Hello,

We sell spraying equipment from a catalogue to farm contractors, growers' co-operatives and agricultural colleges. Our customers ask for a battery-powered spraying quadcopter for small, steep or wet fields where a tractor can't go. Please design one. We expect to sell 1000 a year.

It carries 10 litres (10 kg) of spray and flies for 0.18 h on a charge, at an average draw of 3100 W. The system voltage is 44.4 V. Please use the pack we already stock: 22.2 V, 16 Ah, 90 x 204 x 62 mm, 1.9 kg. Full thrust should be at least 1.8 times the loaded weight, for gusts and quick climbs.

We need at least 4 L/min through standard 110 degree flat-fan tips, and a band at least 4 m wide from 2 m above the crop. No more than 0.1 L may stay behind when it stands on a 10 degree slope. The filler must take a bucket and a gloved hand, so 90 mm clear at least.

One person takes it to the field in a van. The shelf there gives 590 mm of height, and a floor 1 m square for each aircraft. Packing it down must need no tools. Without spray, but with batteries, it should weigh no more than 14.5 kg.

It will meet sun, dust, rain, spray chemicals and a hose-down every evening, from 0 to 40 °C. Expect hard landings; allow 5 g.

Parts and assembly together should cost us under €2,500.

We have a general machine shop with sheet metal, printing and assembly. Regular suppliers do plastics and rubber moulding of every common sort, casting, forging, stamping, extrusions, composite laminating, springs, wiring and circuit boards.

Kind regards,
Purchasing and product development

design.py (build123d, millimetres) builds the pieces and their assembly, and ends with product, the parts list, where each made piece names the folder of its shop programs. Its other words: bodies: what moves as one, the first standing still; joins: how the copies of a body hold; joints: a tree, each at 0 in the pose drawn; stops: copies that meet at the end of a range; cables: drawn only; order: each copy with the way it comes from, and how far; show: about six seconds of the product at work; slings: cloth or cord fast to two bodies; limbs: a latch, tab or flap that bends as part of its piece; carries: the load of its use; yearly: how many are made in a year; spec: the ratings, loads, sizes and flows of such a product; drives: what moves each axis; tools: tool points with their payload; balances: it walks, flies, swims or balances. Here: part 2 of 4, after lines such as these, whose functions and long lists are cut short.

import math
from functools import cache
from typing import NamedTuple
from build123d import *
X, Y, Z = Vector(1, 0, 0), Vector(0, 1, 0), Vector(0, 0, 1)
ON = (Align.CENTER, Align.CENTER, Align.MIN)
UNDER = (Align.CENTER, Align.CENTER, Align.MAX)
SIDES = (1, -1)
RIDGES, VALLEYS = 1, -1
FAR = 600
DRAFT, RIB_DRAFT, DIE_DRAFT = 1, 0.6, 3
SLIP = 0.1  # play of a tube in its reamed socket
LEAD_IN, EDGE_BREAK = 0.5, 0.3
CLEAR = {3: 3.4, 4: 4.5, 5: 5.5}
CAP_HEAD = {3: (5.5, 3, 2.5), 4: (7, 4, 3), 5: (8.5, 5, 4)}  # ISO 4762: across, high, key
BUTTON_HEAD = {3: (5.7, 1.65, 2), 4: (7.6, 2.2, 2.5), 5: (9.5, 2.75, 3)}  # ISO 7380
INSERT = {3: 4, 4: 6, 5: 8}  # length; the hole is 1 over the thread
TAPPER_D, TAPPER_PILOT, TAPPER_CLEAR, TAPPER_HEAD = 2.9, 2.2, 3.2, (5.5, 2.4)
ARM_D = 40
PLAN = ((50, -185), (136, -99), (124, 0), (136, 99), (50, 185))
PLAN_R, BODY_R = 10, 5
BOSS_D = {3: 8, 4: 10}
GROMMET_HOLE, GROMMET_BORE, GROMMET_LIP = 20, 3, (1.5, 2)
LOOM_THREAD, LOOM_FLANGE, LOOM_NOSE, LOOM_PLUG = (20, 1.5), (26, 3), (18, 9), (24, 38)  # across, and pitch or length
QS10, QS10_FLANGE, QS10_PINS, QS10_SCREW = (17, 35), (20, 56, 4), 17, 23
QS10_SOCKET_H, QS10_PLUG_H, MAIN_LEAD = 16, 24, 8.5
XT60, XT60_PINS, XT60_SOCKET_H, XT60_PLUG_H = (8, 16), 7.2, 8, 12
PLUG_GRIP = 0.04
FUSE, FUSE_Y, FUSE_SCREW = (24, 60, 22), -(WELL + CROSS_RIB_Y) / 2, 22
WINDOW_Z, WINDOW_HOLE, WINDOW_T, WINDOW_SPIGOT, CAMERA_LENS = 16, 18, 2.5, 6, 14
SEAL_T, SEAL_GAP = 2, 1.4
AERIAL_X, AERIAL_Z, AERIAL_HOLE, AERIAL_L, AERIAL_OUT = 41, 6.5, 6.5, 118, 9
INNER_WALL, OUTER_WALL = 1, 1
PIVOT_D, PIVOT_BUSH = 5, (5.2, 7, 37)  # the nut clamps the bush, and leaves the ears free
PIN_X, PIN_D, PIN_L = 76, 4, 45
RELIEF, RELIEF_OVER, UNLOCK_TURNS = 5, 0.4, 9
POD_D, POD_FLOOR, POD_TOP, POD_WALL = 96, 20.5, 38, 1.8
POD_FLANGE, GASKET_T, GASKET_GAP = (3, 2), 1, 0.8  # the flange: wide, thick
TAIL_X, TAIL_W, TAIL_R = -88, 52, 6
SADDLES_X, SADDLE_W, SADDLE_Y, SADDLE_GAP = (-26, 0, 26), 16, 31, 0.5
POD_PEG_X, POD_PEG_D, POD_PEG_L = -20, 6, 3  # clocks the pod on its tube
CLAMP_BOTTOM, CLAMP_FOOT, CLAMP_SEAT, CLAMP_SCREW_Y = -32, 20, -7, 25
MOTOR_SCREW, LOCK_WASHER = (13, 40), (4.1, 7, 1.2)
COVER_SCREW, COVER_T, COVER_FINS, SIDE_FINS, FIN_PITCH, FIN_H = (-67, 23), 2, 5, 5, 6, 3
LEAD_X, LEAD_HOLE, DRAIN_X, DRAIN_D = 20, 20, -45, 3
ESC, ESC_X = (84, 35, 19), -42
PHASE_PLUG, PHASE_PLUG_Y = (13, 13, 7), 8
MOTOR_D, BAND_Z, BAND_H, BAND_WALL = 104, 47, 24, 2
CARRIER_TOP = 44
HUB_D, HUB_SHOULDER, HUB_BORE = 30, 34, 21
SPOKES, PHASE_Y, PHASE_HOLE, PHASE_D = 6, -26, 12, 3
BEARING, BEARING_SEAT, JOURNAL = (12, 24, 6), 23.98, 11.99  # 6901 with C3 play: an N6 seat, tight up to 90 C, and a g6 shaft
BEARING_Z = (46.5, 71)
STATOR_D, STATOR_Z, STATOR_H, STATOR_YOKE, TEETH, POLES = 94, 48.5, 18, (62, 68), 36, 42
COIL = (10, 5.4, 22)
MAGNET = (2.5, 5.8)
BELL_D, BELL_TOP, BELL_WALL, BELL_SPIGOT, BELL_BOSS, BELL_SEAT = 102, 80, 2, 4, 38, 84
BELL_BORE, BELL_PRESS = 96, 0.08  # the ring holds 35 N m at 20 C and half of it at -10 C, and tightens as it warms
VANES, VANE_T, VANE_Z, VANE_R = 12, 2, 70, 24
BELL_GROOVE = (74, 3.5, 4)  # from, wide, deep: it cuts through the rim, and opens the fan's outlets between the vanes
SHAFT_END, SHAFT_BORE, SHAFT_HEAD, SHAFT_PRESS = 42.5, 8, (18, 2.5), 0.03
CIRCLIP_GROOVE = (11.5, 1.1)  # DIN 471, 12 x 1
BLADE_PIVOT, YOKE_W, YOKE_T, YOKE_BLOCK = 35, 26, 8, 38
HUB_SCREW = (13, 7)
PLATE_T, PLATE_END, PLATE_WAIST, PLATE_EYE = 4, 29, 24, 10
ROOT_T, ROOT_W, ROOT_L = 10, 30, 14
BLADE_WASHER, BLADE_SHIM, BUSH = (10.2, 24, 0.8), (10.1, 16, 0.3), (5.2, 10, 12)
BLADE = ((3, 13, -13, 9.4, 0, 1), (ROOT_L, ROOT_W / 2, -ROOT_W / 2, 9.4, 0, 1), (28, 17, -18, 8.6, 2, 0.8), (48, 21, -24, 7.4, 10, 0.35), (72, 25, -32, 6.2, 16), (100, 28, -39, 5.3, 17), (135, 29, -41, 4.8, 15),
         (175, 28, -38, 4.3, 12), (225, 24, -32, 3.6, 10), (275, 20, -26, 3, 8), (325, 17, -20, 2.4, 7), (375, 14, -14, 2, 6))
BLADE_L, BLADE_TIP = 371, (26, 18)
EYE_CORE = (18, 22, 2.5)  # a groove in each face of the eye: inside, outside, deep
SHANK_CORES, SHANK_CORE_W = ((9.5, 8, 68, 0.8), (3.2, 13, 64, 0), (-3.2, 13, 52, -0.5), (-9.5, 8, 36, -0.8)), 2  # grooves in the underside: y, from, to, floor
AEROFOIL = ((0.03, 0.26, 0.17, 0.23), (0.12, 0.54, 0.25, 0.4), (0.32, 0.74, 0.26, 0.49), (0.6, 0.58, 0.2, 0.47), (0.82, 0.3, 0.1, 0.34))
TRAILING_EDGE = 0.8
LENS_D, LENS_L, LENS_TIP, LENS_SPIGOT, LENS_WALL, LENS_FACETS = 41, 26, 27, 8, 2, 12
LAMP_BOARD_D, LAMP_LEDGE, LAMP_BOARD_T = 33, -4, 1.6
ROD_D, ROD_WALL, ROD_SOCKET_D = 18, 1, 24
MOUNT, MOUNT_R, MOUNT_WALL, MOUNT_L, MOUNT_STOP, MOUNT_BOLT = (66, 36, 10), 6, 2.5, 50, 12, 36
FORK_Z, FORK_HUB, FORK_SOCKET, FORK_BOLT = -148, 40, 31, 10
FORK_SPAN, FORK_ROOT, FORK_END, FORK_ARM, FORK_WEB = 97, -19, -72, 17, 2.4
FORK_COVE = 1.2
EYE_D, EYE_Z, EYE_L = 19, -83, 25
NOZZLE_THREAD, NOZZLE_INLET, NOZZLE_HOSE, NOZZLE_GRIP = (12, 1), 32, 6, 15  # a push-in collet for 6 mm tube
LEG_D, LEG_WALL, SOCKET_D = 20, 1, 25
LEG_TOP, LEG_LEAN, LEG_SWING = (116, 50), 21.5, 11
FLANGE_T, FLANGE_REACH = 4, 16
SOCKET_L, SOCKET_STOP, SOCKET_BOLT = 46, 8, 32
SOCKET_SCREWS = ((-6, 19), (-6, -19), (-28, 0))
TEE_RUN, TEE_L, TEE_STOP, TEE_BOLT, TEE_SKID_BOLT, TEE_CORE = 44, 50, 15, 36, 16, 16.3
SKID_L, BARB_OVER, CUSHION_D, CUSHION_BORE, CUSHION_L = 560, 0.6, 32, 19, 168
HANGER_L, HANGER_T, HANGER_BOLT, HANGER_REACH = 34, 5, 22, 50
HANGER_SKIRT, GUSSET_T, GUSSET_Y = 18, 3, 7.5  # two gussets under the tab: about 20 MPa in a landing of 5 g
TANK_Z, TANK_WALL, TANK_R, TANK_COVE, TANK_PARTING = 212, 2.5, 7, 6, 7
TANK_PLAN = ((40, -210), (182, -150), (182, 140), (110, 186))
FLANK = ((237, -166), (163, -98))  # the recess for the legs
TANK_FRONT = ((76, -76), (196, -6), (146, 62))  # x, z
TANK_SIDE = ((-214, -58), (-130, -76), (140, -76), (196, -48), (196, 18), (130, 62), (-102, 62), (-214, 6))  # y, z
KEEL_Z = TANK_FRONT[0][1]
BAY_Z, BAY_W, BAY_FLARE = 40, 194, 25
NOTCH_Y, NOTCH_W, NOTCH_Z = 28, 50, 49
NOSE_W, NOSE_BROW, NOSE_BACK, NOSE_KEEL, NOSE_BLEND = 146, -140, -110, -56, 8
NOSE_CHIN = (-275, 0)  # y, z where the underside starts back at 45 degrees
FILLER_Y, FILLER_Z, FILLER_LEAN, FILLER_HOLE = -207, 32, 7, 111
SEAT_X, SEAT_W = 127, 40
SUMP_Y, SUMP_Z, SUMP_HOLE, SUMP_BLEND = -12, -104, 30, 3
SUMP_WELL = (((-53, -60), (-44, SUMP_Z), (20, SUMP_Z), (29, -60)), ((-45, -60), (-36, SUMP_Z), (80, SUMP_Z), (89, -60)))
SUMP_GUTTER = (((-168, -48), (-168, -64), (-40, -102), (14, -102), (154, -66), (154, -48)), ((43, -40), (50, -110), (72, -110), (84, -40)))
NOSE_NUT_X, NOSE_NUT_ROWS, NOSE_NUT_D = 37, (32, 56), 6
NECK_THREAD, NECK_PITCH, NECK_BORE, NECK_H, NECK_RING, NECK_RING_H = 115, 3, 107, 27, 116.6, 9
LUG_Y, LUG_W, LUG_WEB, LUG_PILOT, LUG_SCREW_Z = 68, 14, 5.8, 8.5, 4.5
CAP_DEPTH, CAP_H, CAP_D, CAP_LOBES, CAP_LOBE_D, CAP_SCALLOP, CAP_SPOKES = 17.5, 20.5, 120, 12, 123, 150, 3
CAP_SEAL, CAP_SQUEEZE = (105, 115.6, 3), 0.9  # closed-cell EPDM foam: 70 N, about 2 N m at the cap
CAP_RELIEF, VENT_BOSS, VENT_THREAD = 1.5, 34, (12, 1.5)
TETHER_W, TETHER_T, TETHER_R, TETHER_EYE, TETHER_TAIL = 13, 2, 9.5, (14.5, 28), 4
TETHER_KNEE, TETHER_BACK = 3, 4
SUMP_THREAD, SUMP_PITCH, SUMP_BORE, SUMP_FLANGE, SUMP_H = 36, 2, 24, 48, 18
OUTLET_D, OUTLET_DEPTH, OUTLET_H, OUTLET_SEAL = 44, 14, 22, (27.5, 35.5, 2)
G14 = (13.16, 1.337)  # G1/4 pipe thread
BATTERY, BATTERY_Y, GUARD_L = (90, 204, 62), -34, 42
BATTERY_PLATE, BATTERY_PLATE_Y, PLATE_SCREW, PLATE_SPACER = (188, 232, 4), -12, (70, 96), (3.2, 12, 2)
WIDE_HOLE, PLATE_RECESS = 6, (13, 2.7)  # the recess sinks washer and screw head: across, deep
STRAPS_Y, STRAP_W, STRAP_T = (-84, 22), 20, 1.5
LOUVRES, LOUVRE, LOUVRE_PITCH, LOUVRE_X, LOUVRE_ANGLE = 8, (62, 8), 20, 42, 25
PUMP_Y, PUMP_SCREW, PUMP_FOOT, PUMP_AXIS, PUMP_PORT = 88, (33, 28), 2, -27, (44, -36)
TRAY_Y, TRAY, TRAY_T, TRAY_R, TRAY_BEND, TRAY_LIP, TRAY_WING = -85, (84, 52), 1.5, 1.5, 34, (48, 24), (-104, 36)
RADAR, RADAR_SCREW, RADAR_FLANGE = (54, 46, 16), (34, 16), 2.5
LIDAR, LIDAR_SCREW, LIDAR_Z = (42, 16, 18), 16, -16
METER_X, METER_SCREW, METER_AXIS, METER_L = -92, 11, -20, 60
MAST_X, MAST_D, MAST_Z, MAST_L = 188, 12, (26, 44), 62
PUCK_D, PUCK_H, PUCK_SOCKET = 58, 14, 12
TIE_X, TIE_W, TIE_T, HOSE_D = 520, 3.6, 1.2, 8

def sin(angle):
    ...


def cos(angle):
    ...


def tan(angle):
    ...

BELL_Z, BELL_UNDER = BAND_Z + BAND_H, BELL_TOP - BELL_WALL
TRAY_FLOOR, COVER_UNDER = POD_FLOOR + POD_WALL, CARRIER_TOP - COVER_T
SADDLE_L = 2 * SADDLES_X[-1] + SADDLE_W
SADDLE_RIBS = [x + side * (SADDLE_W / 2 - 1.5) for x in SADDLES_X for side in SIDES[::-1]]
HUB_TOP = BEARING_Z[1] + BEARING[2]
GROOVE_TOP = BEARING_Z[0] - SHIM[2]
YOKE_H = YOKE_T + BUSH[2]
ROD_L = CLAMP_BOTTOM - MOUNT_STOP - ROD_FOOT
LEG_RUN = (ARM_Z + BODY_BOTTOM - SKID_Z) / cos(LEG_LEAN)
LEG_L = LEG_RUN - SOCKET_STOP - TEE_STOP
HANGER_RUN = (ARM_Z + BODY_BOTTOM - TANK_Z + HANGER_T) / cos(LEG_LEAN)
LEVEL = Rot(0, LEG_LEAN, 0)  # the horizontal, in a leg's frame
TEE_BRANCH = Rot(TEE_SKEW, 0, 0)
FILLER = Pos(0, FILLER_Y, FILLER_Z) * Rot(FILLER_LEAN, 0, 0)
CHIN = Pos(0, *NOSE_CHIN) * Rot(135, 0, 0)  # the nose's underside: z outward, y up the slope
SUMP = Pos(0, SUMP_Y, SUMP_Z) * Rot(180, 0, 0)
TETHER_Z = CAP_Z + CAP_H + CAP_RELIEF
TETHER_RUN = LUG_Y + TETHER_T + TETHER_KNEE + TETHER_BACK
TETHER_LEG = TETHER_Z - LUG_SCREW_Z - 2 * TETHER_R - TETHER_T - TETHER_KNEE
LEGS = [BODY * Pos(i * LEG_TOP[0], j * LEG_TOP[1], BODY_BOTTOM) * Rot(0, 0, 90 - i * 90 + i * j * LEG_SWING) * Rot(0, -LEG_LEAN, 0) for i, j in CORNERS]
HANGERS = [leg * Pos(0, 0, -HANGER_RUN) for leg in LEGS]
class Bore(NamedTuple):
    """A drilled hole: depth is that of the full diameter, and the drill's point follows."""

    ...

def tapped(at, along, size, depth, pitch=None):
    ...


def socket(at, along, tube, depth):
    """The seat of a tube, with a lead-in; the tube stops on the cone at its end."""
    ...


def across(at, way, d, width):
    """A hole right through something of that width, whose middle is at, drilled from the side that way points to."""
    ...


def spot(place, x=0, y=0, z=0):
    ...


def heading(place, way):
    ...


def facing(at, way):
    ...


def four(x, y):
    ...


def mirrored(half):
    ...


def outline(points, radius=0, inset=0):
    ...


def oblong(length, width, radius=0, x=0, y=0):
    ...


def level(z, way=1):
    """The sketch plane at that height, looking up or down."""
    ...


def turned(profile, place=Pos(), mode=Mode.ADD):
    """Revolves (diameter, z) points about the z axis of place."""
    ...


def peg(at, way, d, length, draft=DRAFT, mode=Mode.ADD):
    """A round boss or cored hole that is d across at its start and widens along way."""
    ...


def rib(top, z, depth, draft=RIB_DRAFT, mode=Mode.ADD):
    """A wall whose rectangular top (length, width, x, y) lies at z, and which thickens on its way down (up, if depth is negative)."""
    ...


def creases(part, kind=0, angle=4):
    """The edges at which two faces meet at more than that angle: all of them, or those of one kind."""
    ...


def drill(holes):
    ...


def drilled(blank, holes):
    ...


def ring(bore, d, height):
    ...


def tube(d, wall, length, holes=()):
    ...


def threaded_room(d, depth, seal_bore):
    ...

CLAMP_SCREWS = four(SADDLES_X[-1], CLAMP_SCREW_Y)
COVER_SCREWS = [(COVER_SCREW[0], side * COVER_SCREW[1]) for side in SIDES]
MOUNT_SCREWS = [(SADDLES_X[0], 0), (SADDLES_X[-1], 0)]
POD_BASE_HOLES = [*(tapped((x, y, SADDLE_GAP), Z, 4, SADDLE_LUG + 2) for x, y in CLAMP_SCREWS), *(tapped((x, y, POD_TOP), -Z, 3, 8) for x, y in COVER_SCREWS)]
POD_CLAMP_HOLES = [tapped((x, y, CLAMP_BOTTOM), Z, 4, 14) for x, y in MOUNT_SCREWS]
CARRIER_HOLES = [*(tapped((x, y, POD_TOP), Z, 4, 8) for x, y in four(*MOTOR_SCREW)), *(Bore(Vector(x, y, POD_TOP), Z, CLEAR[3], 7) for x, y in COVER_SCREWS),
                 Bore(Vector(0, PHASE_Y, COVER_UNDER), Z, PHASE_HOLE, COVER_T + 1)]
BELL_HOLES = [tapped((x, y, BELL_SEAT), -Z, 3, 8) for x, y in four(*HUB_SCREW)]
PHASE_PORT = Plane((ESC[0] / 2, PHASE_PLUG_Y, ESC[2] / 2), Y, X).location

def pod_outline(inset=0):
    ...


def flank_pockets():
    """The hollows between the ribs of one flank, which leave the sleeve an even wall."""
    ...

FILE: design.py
@cache
def pod_base_blank():
    """A tray for the speed controller, on the upper half of the sleeve that grips the arm."""
    (flange, thick), depth = POD_FLANGE, POD_TOP - TRAY_FLOOR
    with BuildPart() as room:
        extrude(level(POD_TOP, -1) * pod_outline(POD_WALL), depth, taper=DIE_DRAFT)
        for x, y in four(*MOTOR_SCREW):
            peg((x, y, POD_TOP), -Z, 10, depth, DIE_DRAFT, Mode.SUBTRACT)
        for x, y in COVER_SCREWS:
            peg((x, y, POD_TOP), -Z, 7, depth, DIE_DRAFT, Mode.SUBTRACT)
    with BuildPart() as base:
        extrude(level(POD_TOP, -1) * pod_outline(), POD_TOP - POD_FLOOR, taper=DIE_DRAFT / 2)
        extrude(level(POD_TOP, -1) * pod_outline(-flange), thick, taper=DIE_DRAFT / 2)
        for k in range(SIDE_FINS):
            rib((1.5, TAIL_W + flange, COVER_SCREW[0] + (k - SIDE_FINS // 2) * FIN_PITCH, 0), POD_FLOOR + 1, POD_FLOOR + 2 - POD_TOP, DIE_DRAFT / 2)
        rib((SADDLE_L, 2 * SADDLE_Y, 0, 0), SADDLE_GAP, SADDLE_GAP - POD_FLOOR, DRAFT)
        with PolarLocations(0, 2):
            add(flank_pockets(), mode=Mode.SUBTRACT)
        add(room.part, mode=Mode.SUBTRACT)
        Cylinder(ARM_D / 2, FAR, rotation=(0, 90, 0), mode=Mode.SUBTRACT)
        peg((POD_PEG_X, 0, POD_FLOOR), -Z, POD_PEG_D, POD_PEG_L + SADDLE_GAP, -DIE_DRAFT)
        for x, y in four(*MOTOR_SCREW):
            peg((x, y, POD_FLOOR), Z, CLEAR[4], POD_TOP - POD_FLOOR, 2.5, Mode.SUBTRACT)
        peg((LEAD_X, 0, TRAY_FLOOR - 7), Z, LEAD_HOLE, 7, DIE_DRAFT + 1, Mode.SUBTRACT)
    return base.part


def make_pod_base():
    return drilled(pod_base_blank(), POD_BASE_HOLES)


@cache
def pod_clamp_blank():
    """The ribbed lower half of the sleeve. Four screws at 2 N m press it on the tube with 3.7 MPa, which makes 75 MPa in the tube's wall."""
    top = -SADDLE_GAP
    with BuildPart() as clamp:
        Cylinder(ARM_D / 2 + POD_WALL, 2 * SADDLE_RIBS[-1], rotation=(0, 90, 0))
        split(bisect_by=level(top), keep=Keep.BOTTOM)
        for x in SADDLE_RIBS:
            loft([level(top) * oblong(3, 2 * SADDLE_Y, 0, x), level(CLAMP_BOTTOM) * oblong(1.5, 2 * CLAMP_FOOT, 0, x)])
        for x, y in MOUNT_SCREWS:
            rib((SADDLE_W - 3.5, 2 * SADDLE_Y - 5, x, 0), CLAMP_SEAT, CLAMP_SEAT - top, DIE_DRAFT)
            peg((x, y, CLAMP_BOTTOM), Z, BOSS_D[3], 14, DIE_DRAFT / 2)
        Cylinder(ARM_D / 2, FAR, rotation=(0, 90, 0), mode=Mode.SUBTRACT)
        for x, y in CLAMP_SCREWS:
            peg((x, y, CLAMP_SEAT), Z, CLEAR[4], -CLAMP_SEAT, DIE_DRAFT + 1, Mode.SUBTRACT)
    return clamp.part


def make_pod_clamp():
    return drilled(pod_clamp_blank(), POD_CLAMP_HOLES)


def make_pod_gasket():
    """It lies in a rebate, so that the motor seats metal on metal and squeezes it by a fifth"""
    with BuildPart() as gasket:
        extrude(pod_outline(-POD_FLANGE[0]) - pod_outline(), GASKET_T)
    return gasket.part


# Turned outlines, as (diameter, z) but for the rims
BOND = 0.04  # play of a bonded seat
CARRIER_OUTSIDE = [(HUB_D - BOND - 1, HUB_TOP), (HUB_D - BOND, HUB_TOP - LEAD_IN), (HUB_D - BOND, STATOR_Z), (HUB_SHOULDER, STATOR_Z)]
CARRIER_LOWER = [(BEARING[1] + 1, COVER_UNDER), (BEARING_SEAT, COVER_UNDER + LEAD_IN), (BEARING_SEAT, BEARING_Z[0] + BEARING[2]), (HUB_BORE, BEARING_Z[0] + BEARING[2])]
CARRIER_UPPER = [(BEARING[1] + 1, HUB_TOP), (BEARING_SEAT, HUB_TOP - LEAD_IN), (BEARING_SEAT, BEARING_Z[1]), (HUB_BORE, BEARING_Z[1])]
BELL_FIT, BELL_MOUTH = MOTOR_D - 2 * BAND_WALL + BELL_PRESS, BELL_Z - BELL_SPIGOT
BELL_OUTSIDE = [(BELL_BOSS - 1, BELL_SEAT), (BELL_BOSS, BELL_SEAT - LEAD_IN), (BELL_BOSS, BELL_TOP), (BELL_D - 2, BELL_TOP), (BELL_D, BELL_TOP - 1)]
BELL_SKIRT = [(BELL_FIT - 0.6, BELL_MOUTH), (BELL_FIT, BELL_MOUTH + 0.3), (BELL_FIT, BELL_Z), (BELL_D, BELL_Z)]
BELL_EYE = [(BEARING[0] + 1, BELL_SEAT), (BEARING[0], BELL_SEAT - LEAD_IN), (BEARING[0], BELL_UNDER)]
SHAFT_OUTSIDE = [(JOURNAL - 1, SHAFT_END), (JOURNAL, SHAFT_END + LEAD_IN), (JOURNAL, BELL_UNDER - LEAD_IN), (BEARING[0] + SHAFT_PRESS, BELL_UNDER), (BEARING[0] + SHAFT_PRESS, BELL_SEAT),
                 (SHAFT_HEAD[0] - BOND, BELL_SEAT), (SHAFT_HEAD[0] - BOND, BELL_SEAT + SHAFT_HEAD[1] - LEAD_IN), (SHAFT_HEAD[0] - BOND - 1, BELL_SEAT + SHAFT_HEAD[1])]


def groove(d, low, wide, flare=0):
    spread = (FAR - d) / 2 * tan(flare)
    turned([(d, low), (FAR, low - spread), (FAR, low + wide + spread), (d, low + wide)], mode=Mode.SUBTRACT)


def carrier_blank(outside, bore):
    """The stator's hub, on the finned cover that shuts the whole tray."""
    seat = POD_TOP + GASKET_GAP
    with BuildPart() as room:
        extrude(level(POD_TOP) * pod_outline(POD_WALL), COVER_UNDER - POD_TOP, taper=2 * DIE_DRAFT)
        for points, d in ((four(*MOTOR_SCREW), 10), (COVER_SCREWS, 7)):
            for x, y in points:
                peg((x, y, POD_TOP), Z, d, COVER_UNDER - POD_TOP, 2 * DIE_DRAFT, Mode.SUBTRACT)
    with BuildPart() as carrier:
        extrude(level(seat) * pod_outline(-POD_FLANGE[0]), CARRIER_TOP - seat, taper=DIE_DRAFT / 2)
        extrude(level(seat, -1) * pod_outline(0.3), GASKET_GAP, taper=2 * DIE_DRAFT)
        add(room.part, mode=Mode.SUBTRACT)
        for k in range(COVER_FINS):
            rib((28, 1.5, TAIL_X + 17, (k - COVER_FINS // 2) * FIN_PITCH), CARRIER_TOP + FIN_H, FIN_H, 8)
        turned([(0, outside[0][1]), *outside, (HUB_SHOULDER + 1, CARRIER_TOP), (0, CARRIER_TOP)])
        turned([(0, bore[0][1]), *bore, (0, bore[-1][1])], mode=Mode.SUBTRACT)
    return carrier.part


def make_stator_carrier():
    return drilled(carrier_blank(CARRIER_OUTSIDE, CARRIER_LOWER + CARRIER_UPPER[::-1]), CARRIER_HOLES)


def bell_blank(outside, eye):
    """Its vanes draw air in under the magnet ring, up through the stator, and out at the rim."""
    mouth = outside[-1][1]
    with BuildPart() as bell:
        turned([*outside, (BELL_BORE + 2 * (BELL_MOUTH - mouth) * tan(DIE_DRAFT), mouth), (BELL_BORE - 2 * (BELL_UNDER - BELL_MOUTH) * tan(DIE_DRAFT), BELL_UNDER), *eye[::-1]])
        with PolarLocations(0, VANES):
            rib((BELL_BORE / 2 + 0.5 - VANE_R, VANE_T, (BELL_BORE / 2 + 0.5 + VANE_R) / 2, 0), VANE_Z, VANE_Z - BELL_UNDER, DIE_DRAFT)
    return bell.part


def make_motor_bell():
    low, wide, deep = BELL_GROOVE
    with BuildPart() as bell:
        add(bell_blank(BELL_OUTSIDE + BELL_SKIRT[::-1], BELL_EYE))
        groove(BELL_D - 2 * deep, low, wide)
        groove(BELL_D - 2 * EDGE_BREAK, low, wide, 45)
        drill(BELL_HOLES)
    return bell.part


def make_motor_shaft():
    with BuildPart() as shaft:
        turned([*SHAFT_OUTSIDE, (SHAFT_BORE, BELL_SEAT + SHAFT_HEAD[1]), (SHAFT_BORE, SHAFT_END)])
        groove(CIRCLIP_GROOVE[0], GROOVE_TOP - CIRCLIP_GROOVE[1], CIRCLIP_GROOVE[1])
    return shaft.part


def make_lamp_lens():
    spigot, inside = ARM_D - 2 * OUTER_WALL - SLIP, LAMP_BOARD_D + SLIP
    with BuildPart() as lens:
        for z, d in ((0, LENS_D), (LENS_L - 9, LENS_D - 4), (LENS_L, LENS_TIP)):
            with BuildSketch(level(z)):
                RegularPolygon(d / 2, LENS_FACETS)
        loft(ruled=True)
        peg((0, 0, 0), -Z, spigot, LENS_SPIGOT, -RIB_DRAFT)
        turned([(0, -LENS_SPIGOT), (inside + 0.2, -LENS_SPIGOT), (inside, LAMP_LEDGE), (inside - 1.2, LAMP_LEDGE), (inside - 2.2, LENS_L - 10), (LENS_TIP - 4, LENS_L - LENS_WALL), (0, LENS_L - LENS_WALL)], mode=Mode.SUBTRACT)
    return lens.part


def make_lamp_board():
    with BuildPart() as board:
        Cylinder(LAMP_BOARD_D / 2, LAMP_BOARD_T, align=ON)
    return board.part


# ---------------------------------------------------------------- propeller

BLADE_PIVOTS = [(side * BLADE_PIVOT, 0) for side in SIDES]
SPIGOT_DEPTH = SHAFT_HEAD[1] + 0.5
BLADE_HOLES = [Bore(Z * (ROOT_T / 2), -Z, BUSH[1] + SLIP, ROOT_T, reamed=True)]


def make_hub_yoke():
    with BuildPart() as yoke:
        with BuildSketch():
            SlotCenterToCenter(2 * BLADE_PIVOT, YOKE_W)
        extrude(amount=YOKE_T)
        Box(YOKE_BLOCK, YOKE_W, YOKE_H, align=ON)
        turned([(0, 0), (SHAFT_HEAD[0] + 0.6, 0), (SHAFT_HEAD[0], 0.3), (SHAFT_HEAD[0], SPIGOT_DEPTH), (0, SPIGOT_DEPTH)], mode=Mode.SUBTRACT)
        with Locations(*four(*HUB_SCREW)):
            Hole(CLEAR[3] / 2)
        with Locations(*BLADE_PIVOTS):
            Hole(PIVOT_D / 2)  # M5
    return yoke.part


def make_hub_plate():
    with BuildPart() as plate:
        with BuildSketch() as flat:
            Rectangle(2 * BLADE_PIVOT, PLATE_WAIST)
            with Locations(*BLADE_PIVOTS):
                Circle(PLATE_END / 2)
            fillet(flat.vertices().filter_by(lambda v: abs(v.X) < BLADE_PIVOT), 10)
            Circle(PLATE_EYE / 2, mode=Mode.SUBTRACT)
            with Locations(*BLADE_PIVOTS):
                Circle(BUSH[0] / 2, mode=Mode.SUBTRACT)
            with Locations(*four(*HUB_SCREW)):
                Circle(CLEAR[3] / 2, mode=Mode.SUBTRACT)
        extrude(amount=PLATE_T)
    return plate.part


def blade_section(x, lead, trail, thick, angle, oval=0):
    def point(share, rise):
        y = lead + (trail - lead) * share
        return (y, y * tan(angle) + rise)

    def skin(side, column):
        rows = [point(row[0], side * ((row[column] * (1 - oval) + row[3] * oval) * (thick - TRAILING_EDGE / 3) + row[0] * TRAILING_EDGE / 2)) for row in AEROFOIL]
        return [point(0, 0), *rows, point(1, side * TRAILING_EDGE / 2)]

    upper, lower = skin(1, 1), skin(-1, 2)
    knots = [0, *(math.sqrt(row[0]) for row in AEROFOIL), 1]
    with BuildSketch(Plane.YZ.offset(x)) as section:
        make_face([Edge.make_spline(upper, parameters=knots), Edge.make_line(upper[-1], lower[-1]), Edge.make_spline(lower, parameters=knots)])
    return section.sketch


@cache
def blade_blank(hand):
    """hand is 1 for a rotor that turns anticlockwise seen from above, and -1 for its mirror image."""
    with BuildPart() as blade:
        with BuildSketch():
            Circle(ROOT_W / 2)
        extrude(amount=ROOT_T / 2, both=True, taper=DRAFT)
        loft([blade_section(*row) for row in BLADE])
        with BuildSketch():
            with Locations((BLADE_L - BLADE_TIP[0], 0)):
                Rectangle(2 * BLADE_TIP[0], 4 * BLADE_TIP[1], align=(Align.MIN, Align.CENTER))
                Ellipse(*BLADE_TIP, mode=Mode.SUBTRACT)
        extrude(amount=ROOT_T, both=True, mode=Mode.SUBTRACT)
        inside, outside, deep = EYE_CORE
        for way in (Z, -Z):
            peg((0, 0, 0), way, BUSH[1] - 0.6, ROOT_T, mode=Mode.SUBTRACT)
            turned([(inside, 0), (inside + 0.3, -deep), (outside - 0.3, -deep), (outside, 0)], facing(way * ROOT_T / 2, way), Mode.SUBTRACT)
        for y, start, end, floor in SHANK_CORES:
            with BuildSketch(level(floor, -1)), Locations(((start + end) / 2, -y)):
                SlotOverall(end - start, SHANK_CORE_W)
            extrude(amount=ROOT_T, taper=-DRAFT, mode=Mode.SUBTRACT)
        if hand < 0:
            mirror(about=Plane.XZ, mode=Mode.REPLACE)
    return blade.part


def make_blade_ccw():
    return drilled(blade_blank(1), BLADE_HOLES)


def make_blade_cw():
    return drilled(blade_blank(-1), BLADE_HOLES)


# ---------------------------------------------------------------- nozzle drop

CROSS_HOLE = 3.1  # close on an M3 cross bolt
MOUNT_HOLES = [socket((0, 0, -MOUNT_L), Z, ROD_D, MOUNT_L - MOUNT_STOP), across((0, 0, -MOUNT_BOLT), X, CROSS_HOLE, ROD_SOCKET_D + 1)]
ROD_HOLES = [across((0, 0, z), X, CROSS_HOLE, ROD_D) for z in (FORK_SOCKET - FORK_BOLT, ROD_L + MOUNT_STOP - MOUNT_BOLT)]
FORK_HOLES = [socket((0, 0, 0), -Z, ROD_D, FORK_SOCKET), across((0, 0, -FORK_BOLT), X, CROSS_HOLE, ROD_SOCKET_D + 1),
              *(tapped((0, side * FORK_SPAN, EYE_Z), Z, NOZZLE_THREAD[0], EYE_L + 2, NOZZLE_THREAD[1]) for side in SIDES)]


def drop_mount_blank():
    length, width, depth = MOUNT
    with BuildPart() as mount:
        extrude(level(0, -1) * oblong(length, width, MOUNT_R), depth, taper=2 * DRAFT)
        extrude(level(0, -1) * oblong(length - 2 * MOUNT_WALL, width - 2 * MOUNT_WALL, MOUNT_R - MOUNT_WALL), depth - MOUNT_WALL, taper=2 * DRAFT, mode=Mode.SUBTRACT)
        peg((0, 0, -MOUNT_L), Z, ROD_SOCKET_D, MOUNT_L - depth + 1, RIB_DRAFT)
        for side in SIDES:
            over_wall = side * (ROD_D + ROD_SOCKET_D) / 4
            rib((length - MOUNT_WALL, 1.5, 0, over_wall), 0, depth - 1)
            rib((1.5, width - MOUNT_WALL, over_wall, 0), 0, depth - 1)
        peg((0, 0, 0), -Z, ROD_D - 6, MOUNT_STOP + 1, mode=Mode.SUBTRACT)
        for x, y in MOUNT_SCREWS:
            peg((x, y, 0), -Z, BOSS_D[4], depth - 1)
            peg((x, y, -depth), Z, CLEAR[4], depth, mode=Mode.SUBTRACT)
    return mount.part


def make_drop_mount():
    return drilled(drop_mount_blank(), MOUNT_HOLES)


def make_drop_rod():
    return tube(ROD_D, ROD_WALL, ROD_L, ROD_HOLES)


def chevron(depth, span):
    """Both arms of the fork, seen along the aircraft's arm."""
    slope = (FORK_END - FORK_ROOT) / FORK_SPAN
    half, end = depth / 2 * math.hypot(1, slope), FORK_ROOT + slope * span
    return outline(mirrored([(0, FORK_ROOT - half), (span, end - half), (span, end + half), (0, FORK_ROOT + half)]))


@cache
def fork_blank():
    with BuildPart() as fork:
        extrude(Plane.YZ * chevron(FORK_ARM, FORK_SPAN - 2), FORK_ARM / 2 - 0.5, both=True, taper=DRAFT)
        for turn in (0, 180):
            extrude(Rot(0, 0, turn) * (Plane.YZ.offset(FORK_WEB / 2) * chevron(FORK_ARM - 2 * FORK_WEB, FORK_SPAN)), FORK_ARM / 2, taper=-2 * DRAFT, mode=Mode.SUBTRACT)
        fillet(creases(fork.part, VALLEYS, 80), FORK_COVE)
        for side in SIDES:
            turned([(0, 0), (EYE_D - 3, 0), (EYE_D, 1), (EYE_D, EYE_L - 1), (EYE_D - 3, EYE_L), (0, EYE_L)], Pos(0, side * FORK_SPAN, EYE_Z))
        turned([(0, 0), (ROD_SOCKET_D - 3, 0), (ROD_SOCKET_D, -LEAD_IN), (ROD_SOCKET_D, -FORK_SOCKET - 2), (4, -FORK_HUB), (0, -FORK_HUB)])
        for way in (X, -X):
            peg(way * (ROD_SOCKET_D + 1) / 2 - Z * FORK_BOLT, -way, BOSS_D[3], 3, 10)
    return fork.part


def make_fork():
    return drilled(fork_blank(), FORK_HOLES)


# ---------------------------------------------------------------- landing gear

BOLT_SEAT = SOCKET_D + 0.5  # across the two seats of a cross bolt
LEG_SOCKET_HOLES = [socket((0, 0, -SOCKET_L), Z, LEG_D, SOCKET_L - SOCKET_STOP), across((0, 0, -SOCKET_BOLT), Y, CROSS_HOLE, BOLT_SEAT),
                    *(Bore(spot(LEVEL, x, y), heading(LEVEL, -Z), CLEAR[4], FLANGE_T + 1) for x, y in SOCKET_SCREWS)]
HANGER_HOLES = [socket((0, 0, HANGER_L), -Z, LEG_D, HANGER_L + HANGER_SKIRT + 1), across((0, 0, HANGER_BOLT), Y, CROSS_HOLE, BOLT_SEAT), Bore(spot(LEVEL, -HANGER_REACH), heading(LEVEL, Z), CLEAR[5], HANGER_T + 1)]
TEE_CORE_AT = Y * spot(TEE_BRANCH, z=(TEE_STOP + TEE_L) / 2).Y
TEE_BOLTS = (spot(TEE_BRANCH, z=TEE_BOLT), Y * TEE_SKID_BOLT)
TEE_HOLES = [socket((0, TEE_RUN / 2, 0), -Y, LEG_D, TEE_RUN), socket(spot(TEE_BRANCH, z=TEE_L), heading(TEE_BRANCH, -Z), LEG_D, TEE_L - TEE_STOP),
             *(across(at, X, CROSS_HOLE, BOLT_SEAT) for at in TEE_BOLTS)]


def tee_place(leg):
    """On the skid, with y toward the skid's nearer end and the branch up the leg."""
    foot, up = spot(leg, z=-LEG_RUN), heading(leg, Z)
    upright = Vector(up.X, 0, up.Z).normalized()
    return Plane(foot, (Y * math.copysign(1, foot.Y)).cross(upright), upright).location


TEES = [tee_place(leg) for leg in LEGS]
SKID_HOLES = [across((0, 0, SKID_L / 2 + side * (TEES[0].position.Y + TEE_SKID_BOLT)), X, CROSS_HOLE, LEG_D) for side in SIDES]


def leg_holes(hand):
    """For the bolts of socket, hanger and tee. The tee's is turned one way on legs 1 and 3, and the other way on 2 and 4."""
    tee_way = heading(LEGS[hand].inverse() * TEES[hand], X)
    runs = ((SOCKET_BOLT, Y), (HANGER_RUN - HANGER_BOLT, Y), (LEG_RUN - TEE_BOLT, tee_way))
    return [across((0, 0, LEG_RUN - TEE_STOP - run), way, CROSS_HOLE, LEG_D) for run, way in runs]


def leaning_flange(points, way, thick):
    """A level plate, above (1) or below (-1) the origin, whose edges run along the leg so that it leaves the mould."""
    with BuildPart() as flange:
        rim = [(x * cos(LEG_LEAN), y) for x, y in points]
        extrude(level(-way * 30, way) * outline(rim, 7), 70, taper=DRAFT)
        extrude(LEVEL * oblong(FAR, FAR), way * thick, mode=Mode.INTERSECT)
    return flange.part


def leg_socket_blank():
    (near, wide), _, (far, _) = SOCKET_SCREWS
    with BuildPart() as piece:
        peg((0, 0, -SOCKET_L), Z, SOCKET_D, SOCKET_L + 10, RIB_DRAFT)
        split(bisect_by=Plane(LEVEL), keep=Keep.BOTTOM)
        add(leaning_flange([(FLANGE_REACH, -10), (FLANGE_REACH, 10), (near, wide + 10), (far - 11, 0), (near, -wide - 10)], -1, FLANGE_T))
        peg((0, 0, 10), -Z, LEG_D - 5, SOCKET_STOP + 11, mode=Mode.SUBTRACT)
    return piece.part


def make_leg_socket():
    return drilled(leg_socket_blank(), LEG_SOCKET_HOLES)


def tank_hanger_blank():
    tip, root = spot(LEVEL, -HANGER_REACH - 2, 0, 1), spot(LEVEL, -GUSSET_Y, 0, 1)
    with BuildPart() as gussets:
        for side in SIDES:
            rib((2 * HANGER_REACH, GUSSET_T - 0.6, -HANGER_REACH, side * GUSSET_Y), -HANGER_SKIRT, -HANGER_REACH)
        extrude(Plane.XZ * outline([(tip.X, tip.Z), (root.X, root.Z), (root.X, 1 - HANGER_SKIRT), (-LEG_D / 2, 1 - HANGER_SKIRT)]), FAR, both=True, mode=Mode.INTERSECT)
        peg((0, 0, -HANGER_SKIRT), Z, SOCKET_D, HANGER_SKIRT + 10, RIB_DRAFT)
        split(bisect_by=Plane(LEVEL), keep=Keep.BOTTOM)
    with BuildPart() as piece:
        peg((0, 0, HANGER_L), -Z, SOCKET_D, HANGER_L + 10, RIB_DRAFT)
        split(bisect_by=Plane(LEVEL), keep=Keep.TOP)
        add(leaning_flange([(FLANGE_REACH, -8), (FLANGE_REACH, 8), (4, 16), (-HANGER_REACH - 9, 10), (-HANGER_REACH - 9, -10), (4, -16)], 1, HANGER_T))
        add(gussets.part)
    return piece.part


def make_tank_hanger():
    return drilled(tank_hanger_blank(), HANGER_HOLES)


def skid_tee_blank():
    with BuildPart() as tee:
        turned([(0, -TEE_RUN / 2), (SOCKET_D - 1, -TEE_RUN / 2), (SOCKET_D + 0.3, 2 - TEE_RUN / 2), (SOCKET_D + 0.3, TEE_RUN / 2 - 2), (SOCKET_D - 1, TEE_RUN / 2), (0, TEE_RUN / 2)], Rot(90, 0, 0))
        turned([(0, 0), (SOCKET_D, 0), (SOCKET_D, TEE_L - 1), (SOCKET_D - 1, TEE_L), (0, TEE_L)], TEE_BRANCH)
        for way in (X, -X):
            for at in TEE_BOLTS:
                peg(at + way * BOLT_SEAT / 2, -way, BOSS_D[3] - 1, 2, 10)
        peg(TEE_CORE_AT, Z, TEE_CORE, 2 * TEE_L, RIB_DRAFT, Mode.SUBTRACT)
    return tee.part


def make_skid_tee():
    return drilled(skid_tee_blank(), TEE_HOLES)


def make_leg_a():
    return tube(LEG_D, LEG_WALL, LEG_L, leg_holes(0))


def make_leg_b():
    return tube(LEG_D, LEG_WALL, LEG_L, leg_holes(1))


def make_skid():
    return tube(LEG_D, LEG_WALL, SKID_L, SKID_HOLES)


def make_cushion():
    return ring(CUSHION_BORE, CUSHION_D, CUSHION_L)


# ---------------------------------------------------------------- tank

TANK_SEATS = [spot(hanger * LEVEL, -HANGER_REACH, 0, HANGER_T - TANK_Z) for hanger in HANGERS]

PLATE_SCREWS = [(x, BATTERY_PLATE_Y + y) for x, y in four(*PLATE_SCREW)]
PUMP_SCREWS = [(x, PUMP_Y + y) for x, y in four(*PUMP_SCREW)]
TRAY_SCREWS = [(x, TRAY_Y + y) for x, y in four(*RADAR_SCREW)]
NOSE_NUTS = [CHIN * Pos(side * NOSE_NUT_X, -row) for row in NOSE_NUT_ROWS for side in SIDES]
TANK_HOLES = [Bore(SUMP.position, Z, SUMP_HOLE, TANK_WALL + 2), *(Bore(place.position, heading(place, -Z), NOSE_NUT_D, TANK_WALL + 2) for place in NOSE_NUTS)]


def trough(width, floor, wall):
    """The section of a hollow across the tank's top, with flaring sides."""
    half, depth = width / 2 + wall * tan(45 - BAY_FLARE / 2), 60
    return outline(mirrored([(half, floor - wall), (half + depth * tan(BAY_FLARE), floor - wall + depth)]), TANK_COVE + wall)


def sump_hull(wall):
    with BuildPart() as sump:
        for side, front in (SUMP_WELL, SUMP_GUTTER):
            with BuildPart() as hollow:
                extrude(Plane.YZ * outline(side, 0, wall), FAR, both=True)
                extrude(Plane.XZ * outline(front, 0, wall), FAR, both=True, mode=Mode.INTERSECT)
                fillet(creases(hollow.part), TANK_R - wall)
        fillet(creases(sump.part), SUMP_BLEND + wall)
    return sump.part


@cache
def tank_hull(wall=0):
    """The tank's outside, or with wall the room in it."""
    chin_y, chin_z = NOSE_CHIN
    brow, tip = ((y, FILLER_Z + (y - FILLER_Y) * tan(FILLER_LEAN)) for y in (NOSE_BROW, chin_y - 29))
    nose_side = [(chin_y - 10, chin_z + 10), (chin_y + chin_z - NOSE_KEEL, NOSE_KEEL), (NOSE_BACK, NOSE_KEEL), (NOSE_BACK, BAY_Z / 2), brow, tip]
    with BuildPart() as nose:
        with BuildSketch():
            with Locations((0, FILLER_Y / 2)):
                SlotCenterToCenter(-FILLER_Y, NOSE_W - 2 * wall, rotation=90)
        extrude(amount=FAR, both=True)
        extrude(Plane.YZ * outline(nose_side, 0, wall), FAR, both=True, mode=Mode.INTERSECT)
        fillet(creases(nose.part), TANK_R - wall)
    with BuildPart() as hull:
        extrude(outline(mirrored(TANK_PLAN), 0, wall), FAR, both=True)
        extrude(Plane.XZ * outline(mirrored(TANK_FRONT), 0, wall), FAR, both=True, mode=Mode.INTERSECT)
        extrude(Plane.YZ * outline(TANK_SIDE, 0, wall), FAR, both=True, mode=Mode.INTERSECT)
        extrude(Plane.XZ * trough(BAY_W, BAY_Z, wall), FAR, both=True, mode=Mode.SUBTRACT)
        for turn in (0, 180):
            extrude(Rot(0, 0, turn) * outline([*FLANK, *((x, -y) for x, y in reversed(FLANK))], TANK_COVE + wall, -wall), FAR, both=True, mode=Mode.SUBTRACT)
        extrude(Pos(0, NOTCH_Y) * (Plane.YZ * trough(NOTCH_W, NOTCH_Z, wall)), FAR, both=True, mode=Mode.SUBTRACT)
        with BuildPart(mode=Mode.SUBTRACT) as pockets:
            with Locations(*((x, y, wall) for x, y in four(SEAT_X + SEAT_W, TANK_SEATS[0].Y))):
                Box(2 * (SEAT_W + wall), SEAT_W + 2 * wall, -KEEL_Z, align=UNDER)
            fillet(pockets.edges(), TANK_COVE + wall)
        fillet(creases(hull.part), TANK_R - wall)
        add(nose.part)
        fillet(hull.edges(Select.NEW), NOSE_BLEND + wall)
        add(sump_hull(wall))
        fillet(hull.edges(Select.NEW), SUMP_BLEND + wall)
        # The wall closes over the pins for the inserts, so that these are blind
        pins = [*((seat, Z, 5) for seat in TANK_SEATS), *(((x, y, BAY_Z), -Z, 3) for x, y in PLATE_SCREWS), *(((x, y, KEEL_Z), Z, 4) for x, y in PUMP_SCREWS + TRAY_SCREWS)]
        for at, way, size in pins:
            d, depth = size + 1 + 2 * wall, INSERT[size] + 3 + wall
            edge = LEAD_IN + wall * 0.7
            turned([(0, 0), (d, 0), (d, depth - edge), (d - 2 * edge, depth), (0, depth)], facing(at, way), Mode.SUBTRACT)
    return hull.part


def make_tank():
    with BuildPart() as tank:
        add(tank_hull())
        peg(spot(FILLER), heading(FILLER, -Z), FILLER_HOLE, TANK_WALL + 1, 0, Mode.SUBTRACT)
        add(tank_hull(TANK_WALL), mode=Mode.SUBTRACT)
        drill(TANK_HOLES)
    return tank.part


def threaded_neck(d, pitch, low, high):
    """The (diameter, z) outline of an outside thread, from its chamfered end down to the relief at its shoulder."""
    root = round(d - 1.3 * pitch, 1)
    return [(root, high), (d, high - (d - root) / 2), (d, low + RELIEF), (root, low + RELIEF), (root, low)]


NECK_HOLES = [Bore(Vector(0, -LUG_Y, LUG_SCREW_Z), Y, TAPPER_PILOT, LUG_PILOT)]
CAP_HOLES = [tapped((0, 0, CAP_H + CAP_RELIEF), -Z, VENT_THREAD[0], 8, VENT_THREAD[1])]
SUMP_OUTSIDE = [*threaded_neck(SUMP_THREAD, SUMP_PITCH, TANK_WALL, SUMP_H), (SUMP_FLANGE, TANK_WALL)]
SUMP_SPIGOT = [(SUMP_HOLE - 1.2, -TANK_WALL), (SUMP_HOLE - 0.2, LEAD_IN - TANK_WALL), (SUMP_HOLE - 0.2, 0), (SUMP_FLANGE, 0)]


def filler_neck_blank(outside):
    with BuildPart() as neck:
        turned([(NECK_BORE, NECK_H), *outside, (NECK_RING - 0.4, NECK_RING_H), (NECK_RING, 0), (FILLER_HOLE - 0.2, 0), (FILLER_HOLE - 0.6, -TANK_WALL), (NECK_BORE + 0.8, -TANK_WALL)])
        rib((LUG_W, 2, 0, 1.1 - LUG_Y), NECK_RING_H, NECK_RING_H)
        rib((LUG_WEB, 11, 0, 6.5 - LUG_Y), NECK_RING_H, NECK_RING_H)
    return neck.part


def make_filler_neck():
    """Spin-welded into the tank, whose mould can't form a leaning thread"""
    return drilled(filler_neck_blank(threaded_neck(NECK_THREAD, NECK_PITCH, NECK_RING_H, NECK_H)), NECK_HOLES)


def filler_cap_blank():
    with BuildPart() as cap:
        top = CAP_H + CAP_RELIEF
        turned([(0, 0), (CAP_LOBE_D, 0), (CAP_LOBE_D - 0.5, top - 2.5), (CAP_D - 3, top), (0, top)])
        for place in PolarLocations(CAP_D / 2 + CAP_SCALLOP, CAP_LOBES):
            peg(place.position, Z, 2 * CAP_SCALLOP, top, RIB_DRAFT, Mode.SUBTRACT)
        with BuildSketch(level(CAP_H)) as panels:
            Circle(CAP_D / 2 - 9)
            Circle(VENT_BOSS / 2, mode=Mode.SUBTRACT)
            with PolarLocations(CAP_D / 4, CAP_SPOKES, -90):
                Rectangle(CAP_D / 2, TETHER_W + 3, mode=Mode.SUBTRACT)
            fillet(panels.vertices(), 3)
        extrude(amount=CAP_RELIEF, mode=Mode.SUBTRACT)
    return cap.part


def make_filler_cap():
    with BuildPart() as cap:
        add(filler_cap_blank())
        turned([*threaded_room(NECK_THREAD, CAP_DEPTH, CAP_SEAL[0]), (0, CAP_DEPTH + LEAD_IN)], mode=Mode.SUBTRACT)
        drill(CAP_HOLES)
    return cap.part


def make_cap_seal():
    return ring(*CAP_SEAL)


def tether_outline(length):
    with BuildSketch() as flat:
        Circle(TETHER_EYE[1] / 2)
        Rectangle(TETHER_W, length, align=(Align.CENTER, Align.MAX))
        Circle(TETHER_EYE[0] / 2, mode=Mode.SUBTRACT)
    return flat.sketch


def make_tether():
    """A rubber strap from under the vent's head to the lug of the neck; the cap turns in its eye, and its bow has 34 of slack for the cap's lift of 16."""
    with BuildPart() as strap:
        extrude(tether_outline(TETHER_RUN), TETHER_T)
        revolve(strap.faces().sort_by(Axis.Y)[0], Axis((0, -TETHER_RUN, -TETHER_R), X), 180)
        extrude(strap.faces().filter_by(Plane.XZ).sort_by(Axis.Z)[0], TETHER_BACK)
        revolve(strap.faces().filter_by(Plane.XZ).sort_by(Axis.Z)[0], Axis((0, TETHER_BACK - TETHER_RUN, -2 * TETHER_R - TETHER_T - TETHER_KNEE), -X), 90)
        extrude(strap.faces().sort_by(Axis.Z)[0], TETHER_LEG + TETHER_TAIL)
        peg((0, -LUG_Y, LUG_SCREW_Z - TETHER_Z), -Y, TAPPER_CLEAR, TETHER_T, 0, Mode.SUBTRACT)
    return strap.part


def make_sump_neck():
    with BuildPart() as neck:
        turned([(SUMP_BORE, SUMP_H), *SUMP_OUTSIDE, *SUMP_SPIGOT[::-1], (SUMP_BORE, -TANK_WALL)])
    return neck.part


def make_outlet_cap():
    with BuildPart() as cap:
        Cylinder(OUTLET_D / 2, OUTLET_H, align=ON)
        chamfer(cap.edges().filter_by(GeomType.CIRCLE), 1)
        turned([*threaded_room(SUMP_THREAD, OUTLET_DEPTH, SUMP_BORE), (G14[0], OUTLET_DEPTH + LEAD_IN), (G14[0], OUTLET_H), (0, OUTLET_H)], mode=Mode.SUBTRACT)
    return cap.part


def make_outlet_seal():
    return ring(*OUTLET_SEAL)


def make_battery_plate():
    width, length, thick = BATTERY_PLATE
    with BuildPart() as plate:
        with BuildSketch() as flat:
            RectangleRounded(width, length, 12)
            with Locations(*((side * (BATTERY[0] + STRAP_W / 2), y - BATTERY_PLATE_Y) for side in SIDES for y in STRAPS_Y)):
                RectangleRounded(STRAP_W, STRAP_W + 10, 3.5, mode=Mode.SUBTRACT)
            for side in SIDES:
                with Locations((side * LOUVRE_X, 0)), GridLocations(0, LOUVRE_PITCH, 1, LOUVRES):
                    SlotOverall(*LOUVRE, rotation=side * LOUVRE_ANGLE, mode=Mode.SUBTRACT)
        extrude(flat.sketch, thick)
        with Locations(level(thick)), Locations(*four(*PLATE_SCREW)):
            CounterBoreHole(WIDE_HOLE / 2, PLATE_RECESS[0] / 2, PLATE_RECESS[1])
    return plate.part


def tray_outline():
    """The flat of the sensor tray, as far as its bend"""
    width, length = TRAY
    wing_x, wing_w = TRAY_WING
    with BuildSketch() as flat:
        RectangleRounded(width, length, 5)
        add(oblong(-wing_x, wing_w, 5, wing_x / 2))
        add(oblong(TRAY_LIP[0], TRAY_BEND, 0, 0, -TRAY_BEND / 2))
        with Locations(*four(*RADAR_SCREW)):
            Circle(WIDE_HOLE / 2, mode=Mode.SUBTRACT)
        with Locations((METER_X, METER_SCREW), (METER_X, -METER_SCREW)):
            Circle(CLEAR[3] / 2, mode=Mode.SUBTRACT)
    return flat.sketch


def make_sensor_tray():
    with BuildPart() as tray:
        extrude(tray_outline(), -TRAY_T)
        revolve(tray.faces().sort_by(Axis.Y)[0], Axis((0, -TRAY_BEND, -TRAY_T - TRAY_R), X), 90)
        extrude(tray.faces().sort_by(Axis.Z)[0], TRAY_LIP[1])
        for side in SIDES:
            peg((side * LIDAR_SCREW, -TRAY_BEND - TRAY_R, LIDAR_Z), -Y, CLEAR[3], TRAY_T, 0, Mode.SUBTRACT)
    return tray.part


# ---------------------------------------------------------------- bought parts


def screw(size, length, head, key):
    top = head[-1][1]
    with BuildPart() as piece:
        turned([(0, -length), (0.77 * size, -length), (size, 0.12 * size - length), *head, (0, top)])
        with BuildSketch(level(top)):
            RegularPolygon(key / 2, 6, major_radius=False)
        extrude(amount=-key / 2, mode=Mode.SUBTRACT)
    return piece.part


def make_cap_screw(size, length):
    d, high, key = CAP_HEAD[size]
    return screw(size, length, [(size, 0), (d, 0), (d, 0.9 * high), (0.9 * d, high)], key)


def make_button_screw(size, length):
    d, high, key = BUTTON_HEAD[size]
    return screw(size, length, [(size, 0), (d, 0), (d, 0.2 * high), (0.8 * d, 0.65 * high), (0.45 * d, high)], key)


def make_tapping_screw(length):
    d, high = TAPPER_HEAD
    with BuildPart() as piece:
        turned([(0, -length), (0.6, -length), (TAPPER_D, 2.3 - length), (TAPPER_D, 0), (d, 0), (d, 0.6 * high), (0.7 * d, high), (0, high)])
        with Locations((0, 0, high)):
            Box(3.4, 0.9, 3, mode=Mode.SUBTRACT)
            Box(0.9, 3.4, 3, mode=Mode.SUBTRACT)
    return piece.part


def make_nut(size, flats, thick, high=0):
    with BuildPart() as nut:
        with BuildSketch():
            RegularPolygon(flats / 2, 6, major_radius=False)
        extrude(amount=thick)
        if high:
            Cylinder(0.45 * flats, high, align=ON)
        Hole(size / 2)
    return nut.part


def make_insert(size):
    with BuildPart() as insert:
        Cylinder((size + 1) / 2, INSERT[size], align=UNDER)
        Hole(size / 2)
    return insert.part


def spun(profile):
    with BuildPart() as piece:
        turned(profile)
    return piece.part


def make_pin():
    return spun([(0, 0), (PIN_D - 0.8, 0), (PIN_D, 0.4), (PIN_D, PIN_L - 0.4), (PIN_D - 0.8, PIN_L), (0, PIN_L)])


def make_nose_nut():
    """Closed at the end, with a rubber ring under its head, so that the tank stays tight."""
    return spun([(0, -12), (NOSE_NUT_D, -12), (NOSE_NUT_D, 0), (9, 0), (9, 1.2), (4, 1.2), (4, -10), (0, -10)])


def make_disc_spring(bore, d, thick, high):
    return spun([(bore, 0), (d, high - thick), (d, high), (bore, thick)])


def make_cable_bush(hole, length, ways):
    """A tapered rubber plug, squeezed by a tenth, with a tight way for each lead. It is slit, and goes round the leads once their plugs have passed the bare hole."""
    with BuildPart() as bush:
        turned([(0, 1.5), (1.2 * hole - 1, 1.5), (1.2 * hole, 0), (1.12 * hole, 0), (1.09 * hole, 1 - length), (hole - 1, -length), (0, -length)])
        for x, y, d in ways:
            peg((x, y, -length), Z, d, length + 2, 0, Mode.SUBTRACT)
    return bush.part


def make_speed_controller():
    with BuildPart() as case:
        add(make_module(ESC))
        extrude(PHASE_PORT * keyed([size - 2 for size in PHASE_PLUG]), -8, mode=Mode.SUBTRACT)
    return case.part


def make_phase_plug():
    with BuildPart() as part:
        extrude(keyed(PHASE_PLUG), PHASE_PLUG[2])
        extrude(keyed([size - 2 + PLUG_GRIP for size in PHASE_PLUG]), -7.5)
    return part.part


def make_main_fuse():
    with BuildPart() as holder:
        add(make_module(FUSE))
        for side in SIDES:
            peg((0, side * FUSE_SCREW, 0), Z, 3, 6, 0, Mode.SUBTRACT)
    return holder.part


def make_grommet(hole, panel, ways):
    lip, thick = GROMMET_LIP
    with BuildPart() as grommet:
        with Locations((0, 0, -thick), (0, 0, panel)):
            Cylinder(hole / 2 + lip, thick, align=ON)
        fillet(grommet.edges(), 0.4 * thick)
        Cylinder(hole / 2, panel, align=ON)
        for x, y, d in ways:
            peg((x, y, -thick), Z, d, panel + 2 * thick, 0, Mode.SUBTRACT)
    return grommet.part


def make_skid_plug():
    """Three barbed ribs, wider than the tube's bore, grip it."""
    stem, barb = LEG_D - 2 * LEG_WALL - 1, LEG_D - 2 * LEG_WALL + BARB_OVER
    barbs = [corner for z in (-2, -5, -8) for corner in ((stem, z), (barb, z), (barb, z - 1), (stem, z - 2.5))]
    return spun([(0, 3), (LEG_D - 2, 3), (LEG_D - 0.5, 2), (LEG_D - 0.5, 0), (stem, 0), *barbs, (stem, -11), (stem - 5, -11), (stem - 5, 0), (0, 0)])


def make_circlip():
    inner = CIRCLIP_GROOVE[0] / 2
    with BuildPart() as clip:
        with BuildSketch():
            with Locations((0, 0.35)):
                Circle(inner + 1.45)
            with Locations((3.3, -6.5), (-3.3, -6.5)):
                Circle(1.8)
                Circle(0.85, mode=Mode.SUBTRACT)
            Circle(inner, mode=Mode.SUBTRACT)
            Rectangle(3.3, 2 * inner, align=(Align.CENTER, Align.MAX), mode=Mode.SUBTRACT)
        extrude(amount=1)
    return clip.part


def make_rim_seal():
    with BuildPart() as seal:
        extrude(outline(mirrored(PLAN), PLAN_R) - outline(mirrored(PLAN), PLAN_R - SEAL_T, SEAL_T), SEAL_T)
    return seal.part


def make_cable_tie(d, beside):
    """Drawn tight round a tube and the hose or loom that lies on its +x side."""
    reach = (d + beside) / 2
    with BuildPart() as tie:
        for grow, mode in ((TIE_T, Mode.ADD), (0, Mode.SUBTRACT)):
            angle = math.degrees(math.acos((d - beside) / 2 / reach))
            touch = [(x + (size / 2 + grow) * cos(angle), (size / 2 + grow) * sin(angle)) for x, size in ((0, d), (reach, beside))]
            with BuildSketch():
                Circle(d / 2 + grow)
                with Locations((reach, 0)):
                    Circle(beside / 2 + grow)
                add(outline([*touch, *((x, -y) for x, y in reversed(touch))]))
                if grow:
                    add(oblong(6, 5, 0, reach + beside / 2 + 3))
            extrude(amount=TIE_W / 2, both=True, mode=mode)
    return tie.part


def make_stator_core():
    with BuildPart() as core:
        with BuildSketch():
            with PolarLocations((STATOR_D + STATOR_YOKE[1]) / 4 - 0.5, TEETH):
                Rectangle((STATOR_D - STATOR_YOKE[1]) / 2, 3)
            with PolarLocations(STATOR_D / 2 - 0.6, TEETH):
                Rectangle(1, 6.4)
            Circle(STATOR_YOKE[1] / 2)
            Circle(STATOR_YOKE[0] / 2, mode=Mode.SUBTRACT)
            with PolarLocations(STATOR_YOKE[0] / 4 + 1, SPOKES):
                Rectangle(STATOR_YOKE[0] / 2, 3)
            Circle(HUB_D / 2 + 3)
            Circle(HUB_D / 2, mode=Mode.SUBTRACT)
        extrude(amount=STATOR_H)
    return core.part


def make_stator_winding():
    length, width, high = COIL
    with BuildPart() as winding:
        with Locations((0, 0, STATOR_H / 2)), PolarLocations(STATOR_YOKE[1] / 2 + 1 + length / 2, TEETH):
            Box(length, width, high)
            Box(length, 3, STATOR_H, mode=Mode.SUBTRACT)
        with BuildSketch(level(STATOR_H + 0.5)):
            Circle(STATOR_YOKE[1] / 2 + 2)
            Circle(STATOR_YOKE[0] / 2, mode=Mode.SUBTRACT)
            add(oblong(PHASE_HOLE, PHASE_HOLE, 0, 0, PHASE_Y))  # the three phase terminals
        extrude(amount=1.5)
    return winding.part


def make_magnet_ring():
    with BuildPart() as band:
        add(ring(MOTOR_D - 2 * BAND_WALL, MOTOR_D, BAND_H))
        with Locations((0, 0, STATOR_Z - BAND_Z)), PolarLocations(MOTOR_D / 2 - BAND_WALL - MAGNET[0] / 2 + 0.1, POLES):
            Box(*MAGNET, STATOR_H, align=ON)
    return band.part


def make_module(size):
    """A cased or potted electronic unit."""
    with BuildPart() as case:
        extrude(oblong(*size[:2], 3), size[2])
        chamfer(case.edges().group_by(Axis.Z)[-1], 1)
    return case.part


def keyed(size):
    """The outline of an XT plug, with two corners cut so that it mates one way only."""
    x, y = size[0] / 2, size[1] / 2
    return outline(mirrored([(x, -y), (x, y - 0.7 * x), (0.3 * x, y)]))


def make_board_socket():
    with BuildPart() as part:
        extrude(keyed(XT60), XT60_SOCKET_H)
        extrude(level(2) * keyed((XT60[0] - 1.6, XT60[1] - 1.6)), XT60_SOCKET_H, mode=Mode.SUBTRACT)
    return part.part


def make_board_plug():
    with BuildPart() as part:
        extrude(keyed(XT60), XT60_PLUG_H)
        extrude(keyed([size - 1.6 + PLUG_GRIP for size in XT60]), 2.5 - XT60_SOCKET_H)
    return part.part


def make_battery_socket():
    with BuildPart() as part:
        extrude(oblong(*QS10_FLANGE[:2], 5), -QS10_FLANGE[2])
        extrude(oblong(*QS10, 1), QS10_SOCKET_H)
        extrude(level(-QS10_FLANGE[2]) * keyed((QS10[0] - 2, QS10[1] - 2)), 12, mode=Mode.SUBTRACT)
        with Locations((0, QS10_SCREW), (0, -QS10_SCREW)):
            Hole(1.5)
    return part.part


def make_battery_plug():
    with BuildPart() as part:
        extrude(keyed(QS10), -QS10_PLUG_H)
        extrude(keyed([size - 2 + PLUG_GRIP for size in QS10]), 11)
    return part.part


def make_loom_socket():
    (thread, _), (flange, thick), (nose, length) = LOOM_THREAD, LOOM_FLANGE, LOOM_NOSE
    with BuildPart() as part:
        turned([(0, -10), (thread, -10), (thread, 0), (flange, 0), (flange, thick), (nose, thick), (nose, thick + length), (0, thick + length)])
        extrude(level(thick) * keyed((10, 10)), length, mode=Mode.SUBTRACT)
    return part.part


def make_loom_plug():
    (nose, depth), (d, length) = LOOM_NOSE, LOOM_PLUG
    return spun([(0, depth), (nose, depth), (nose, 0), (d, 0), (d, depth + 4), (d - 4, depth + 5), (d - 4, length - 10), (d - 2, length - 9), (d - 2, length - 3), (d - 8, length), (0, length)])


def make_camera():
    with BuildPart() as camera:
        Cylinder(CAMERA_LENS / 2, WINDOW_SPIGOT, align=UNDER)
        extrude(level(-WINDOW_SPIGOT, -1) * oblong(19, 19, 2), 16)
    return camera.part


def make_aerial_socket():
    with BuildPart() as part:
        with BuildSketch():
            RegularPolygon(5.5, 6)
        extrude(amount=3)
        Cylinder(4.5, AERIAL_OUT + 5, align=ON)
        Cylinder(3, 9, align=UNDER)
        peg((0, 0, AERIAL_OUT), -Y, 6, 10, 0, Mode.SUBTRACT)
    return part.part


def make_aerial():
    with BuildPart() as whip:
        turned([(0, 0), (6, 0), (6, 6), (9, 8), (9, 30), (8, 32), (8, AERIAL_L - 2), (5, AERIAL_L), (0, AERIAL_L)], facing((0, 0, AERIAL_OUT), -Y))
    return whip.part


def make_satellite_antenna():
    bore = MAST_D + SLIP
    return spun([(0, 0), (bore, 0), (bore, -PUCK_SOCKET), (MAST_D + 4, -PUCK_SOCKET), (MAST_D + 8, -3), (PUCK_D - 4, -2), (PUCK_D, 1), (PUCK_D, PUCK_H - 8), (PUCK_D - 6, PUCK_H - 4.5), (PUCK_D / 2, PUCK_H - 2.5), (0, PUCK_H - 2)])
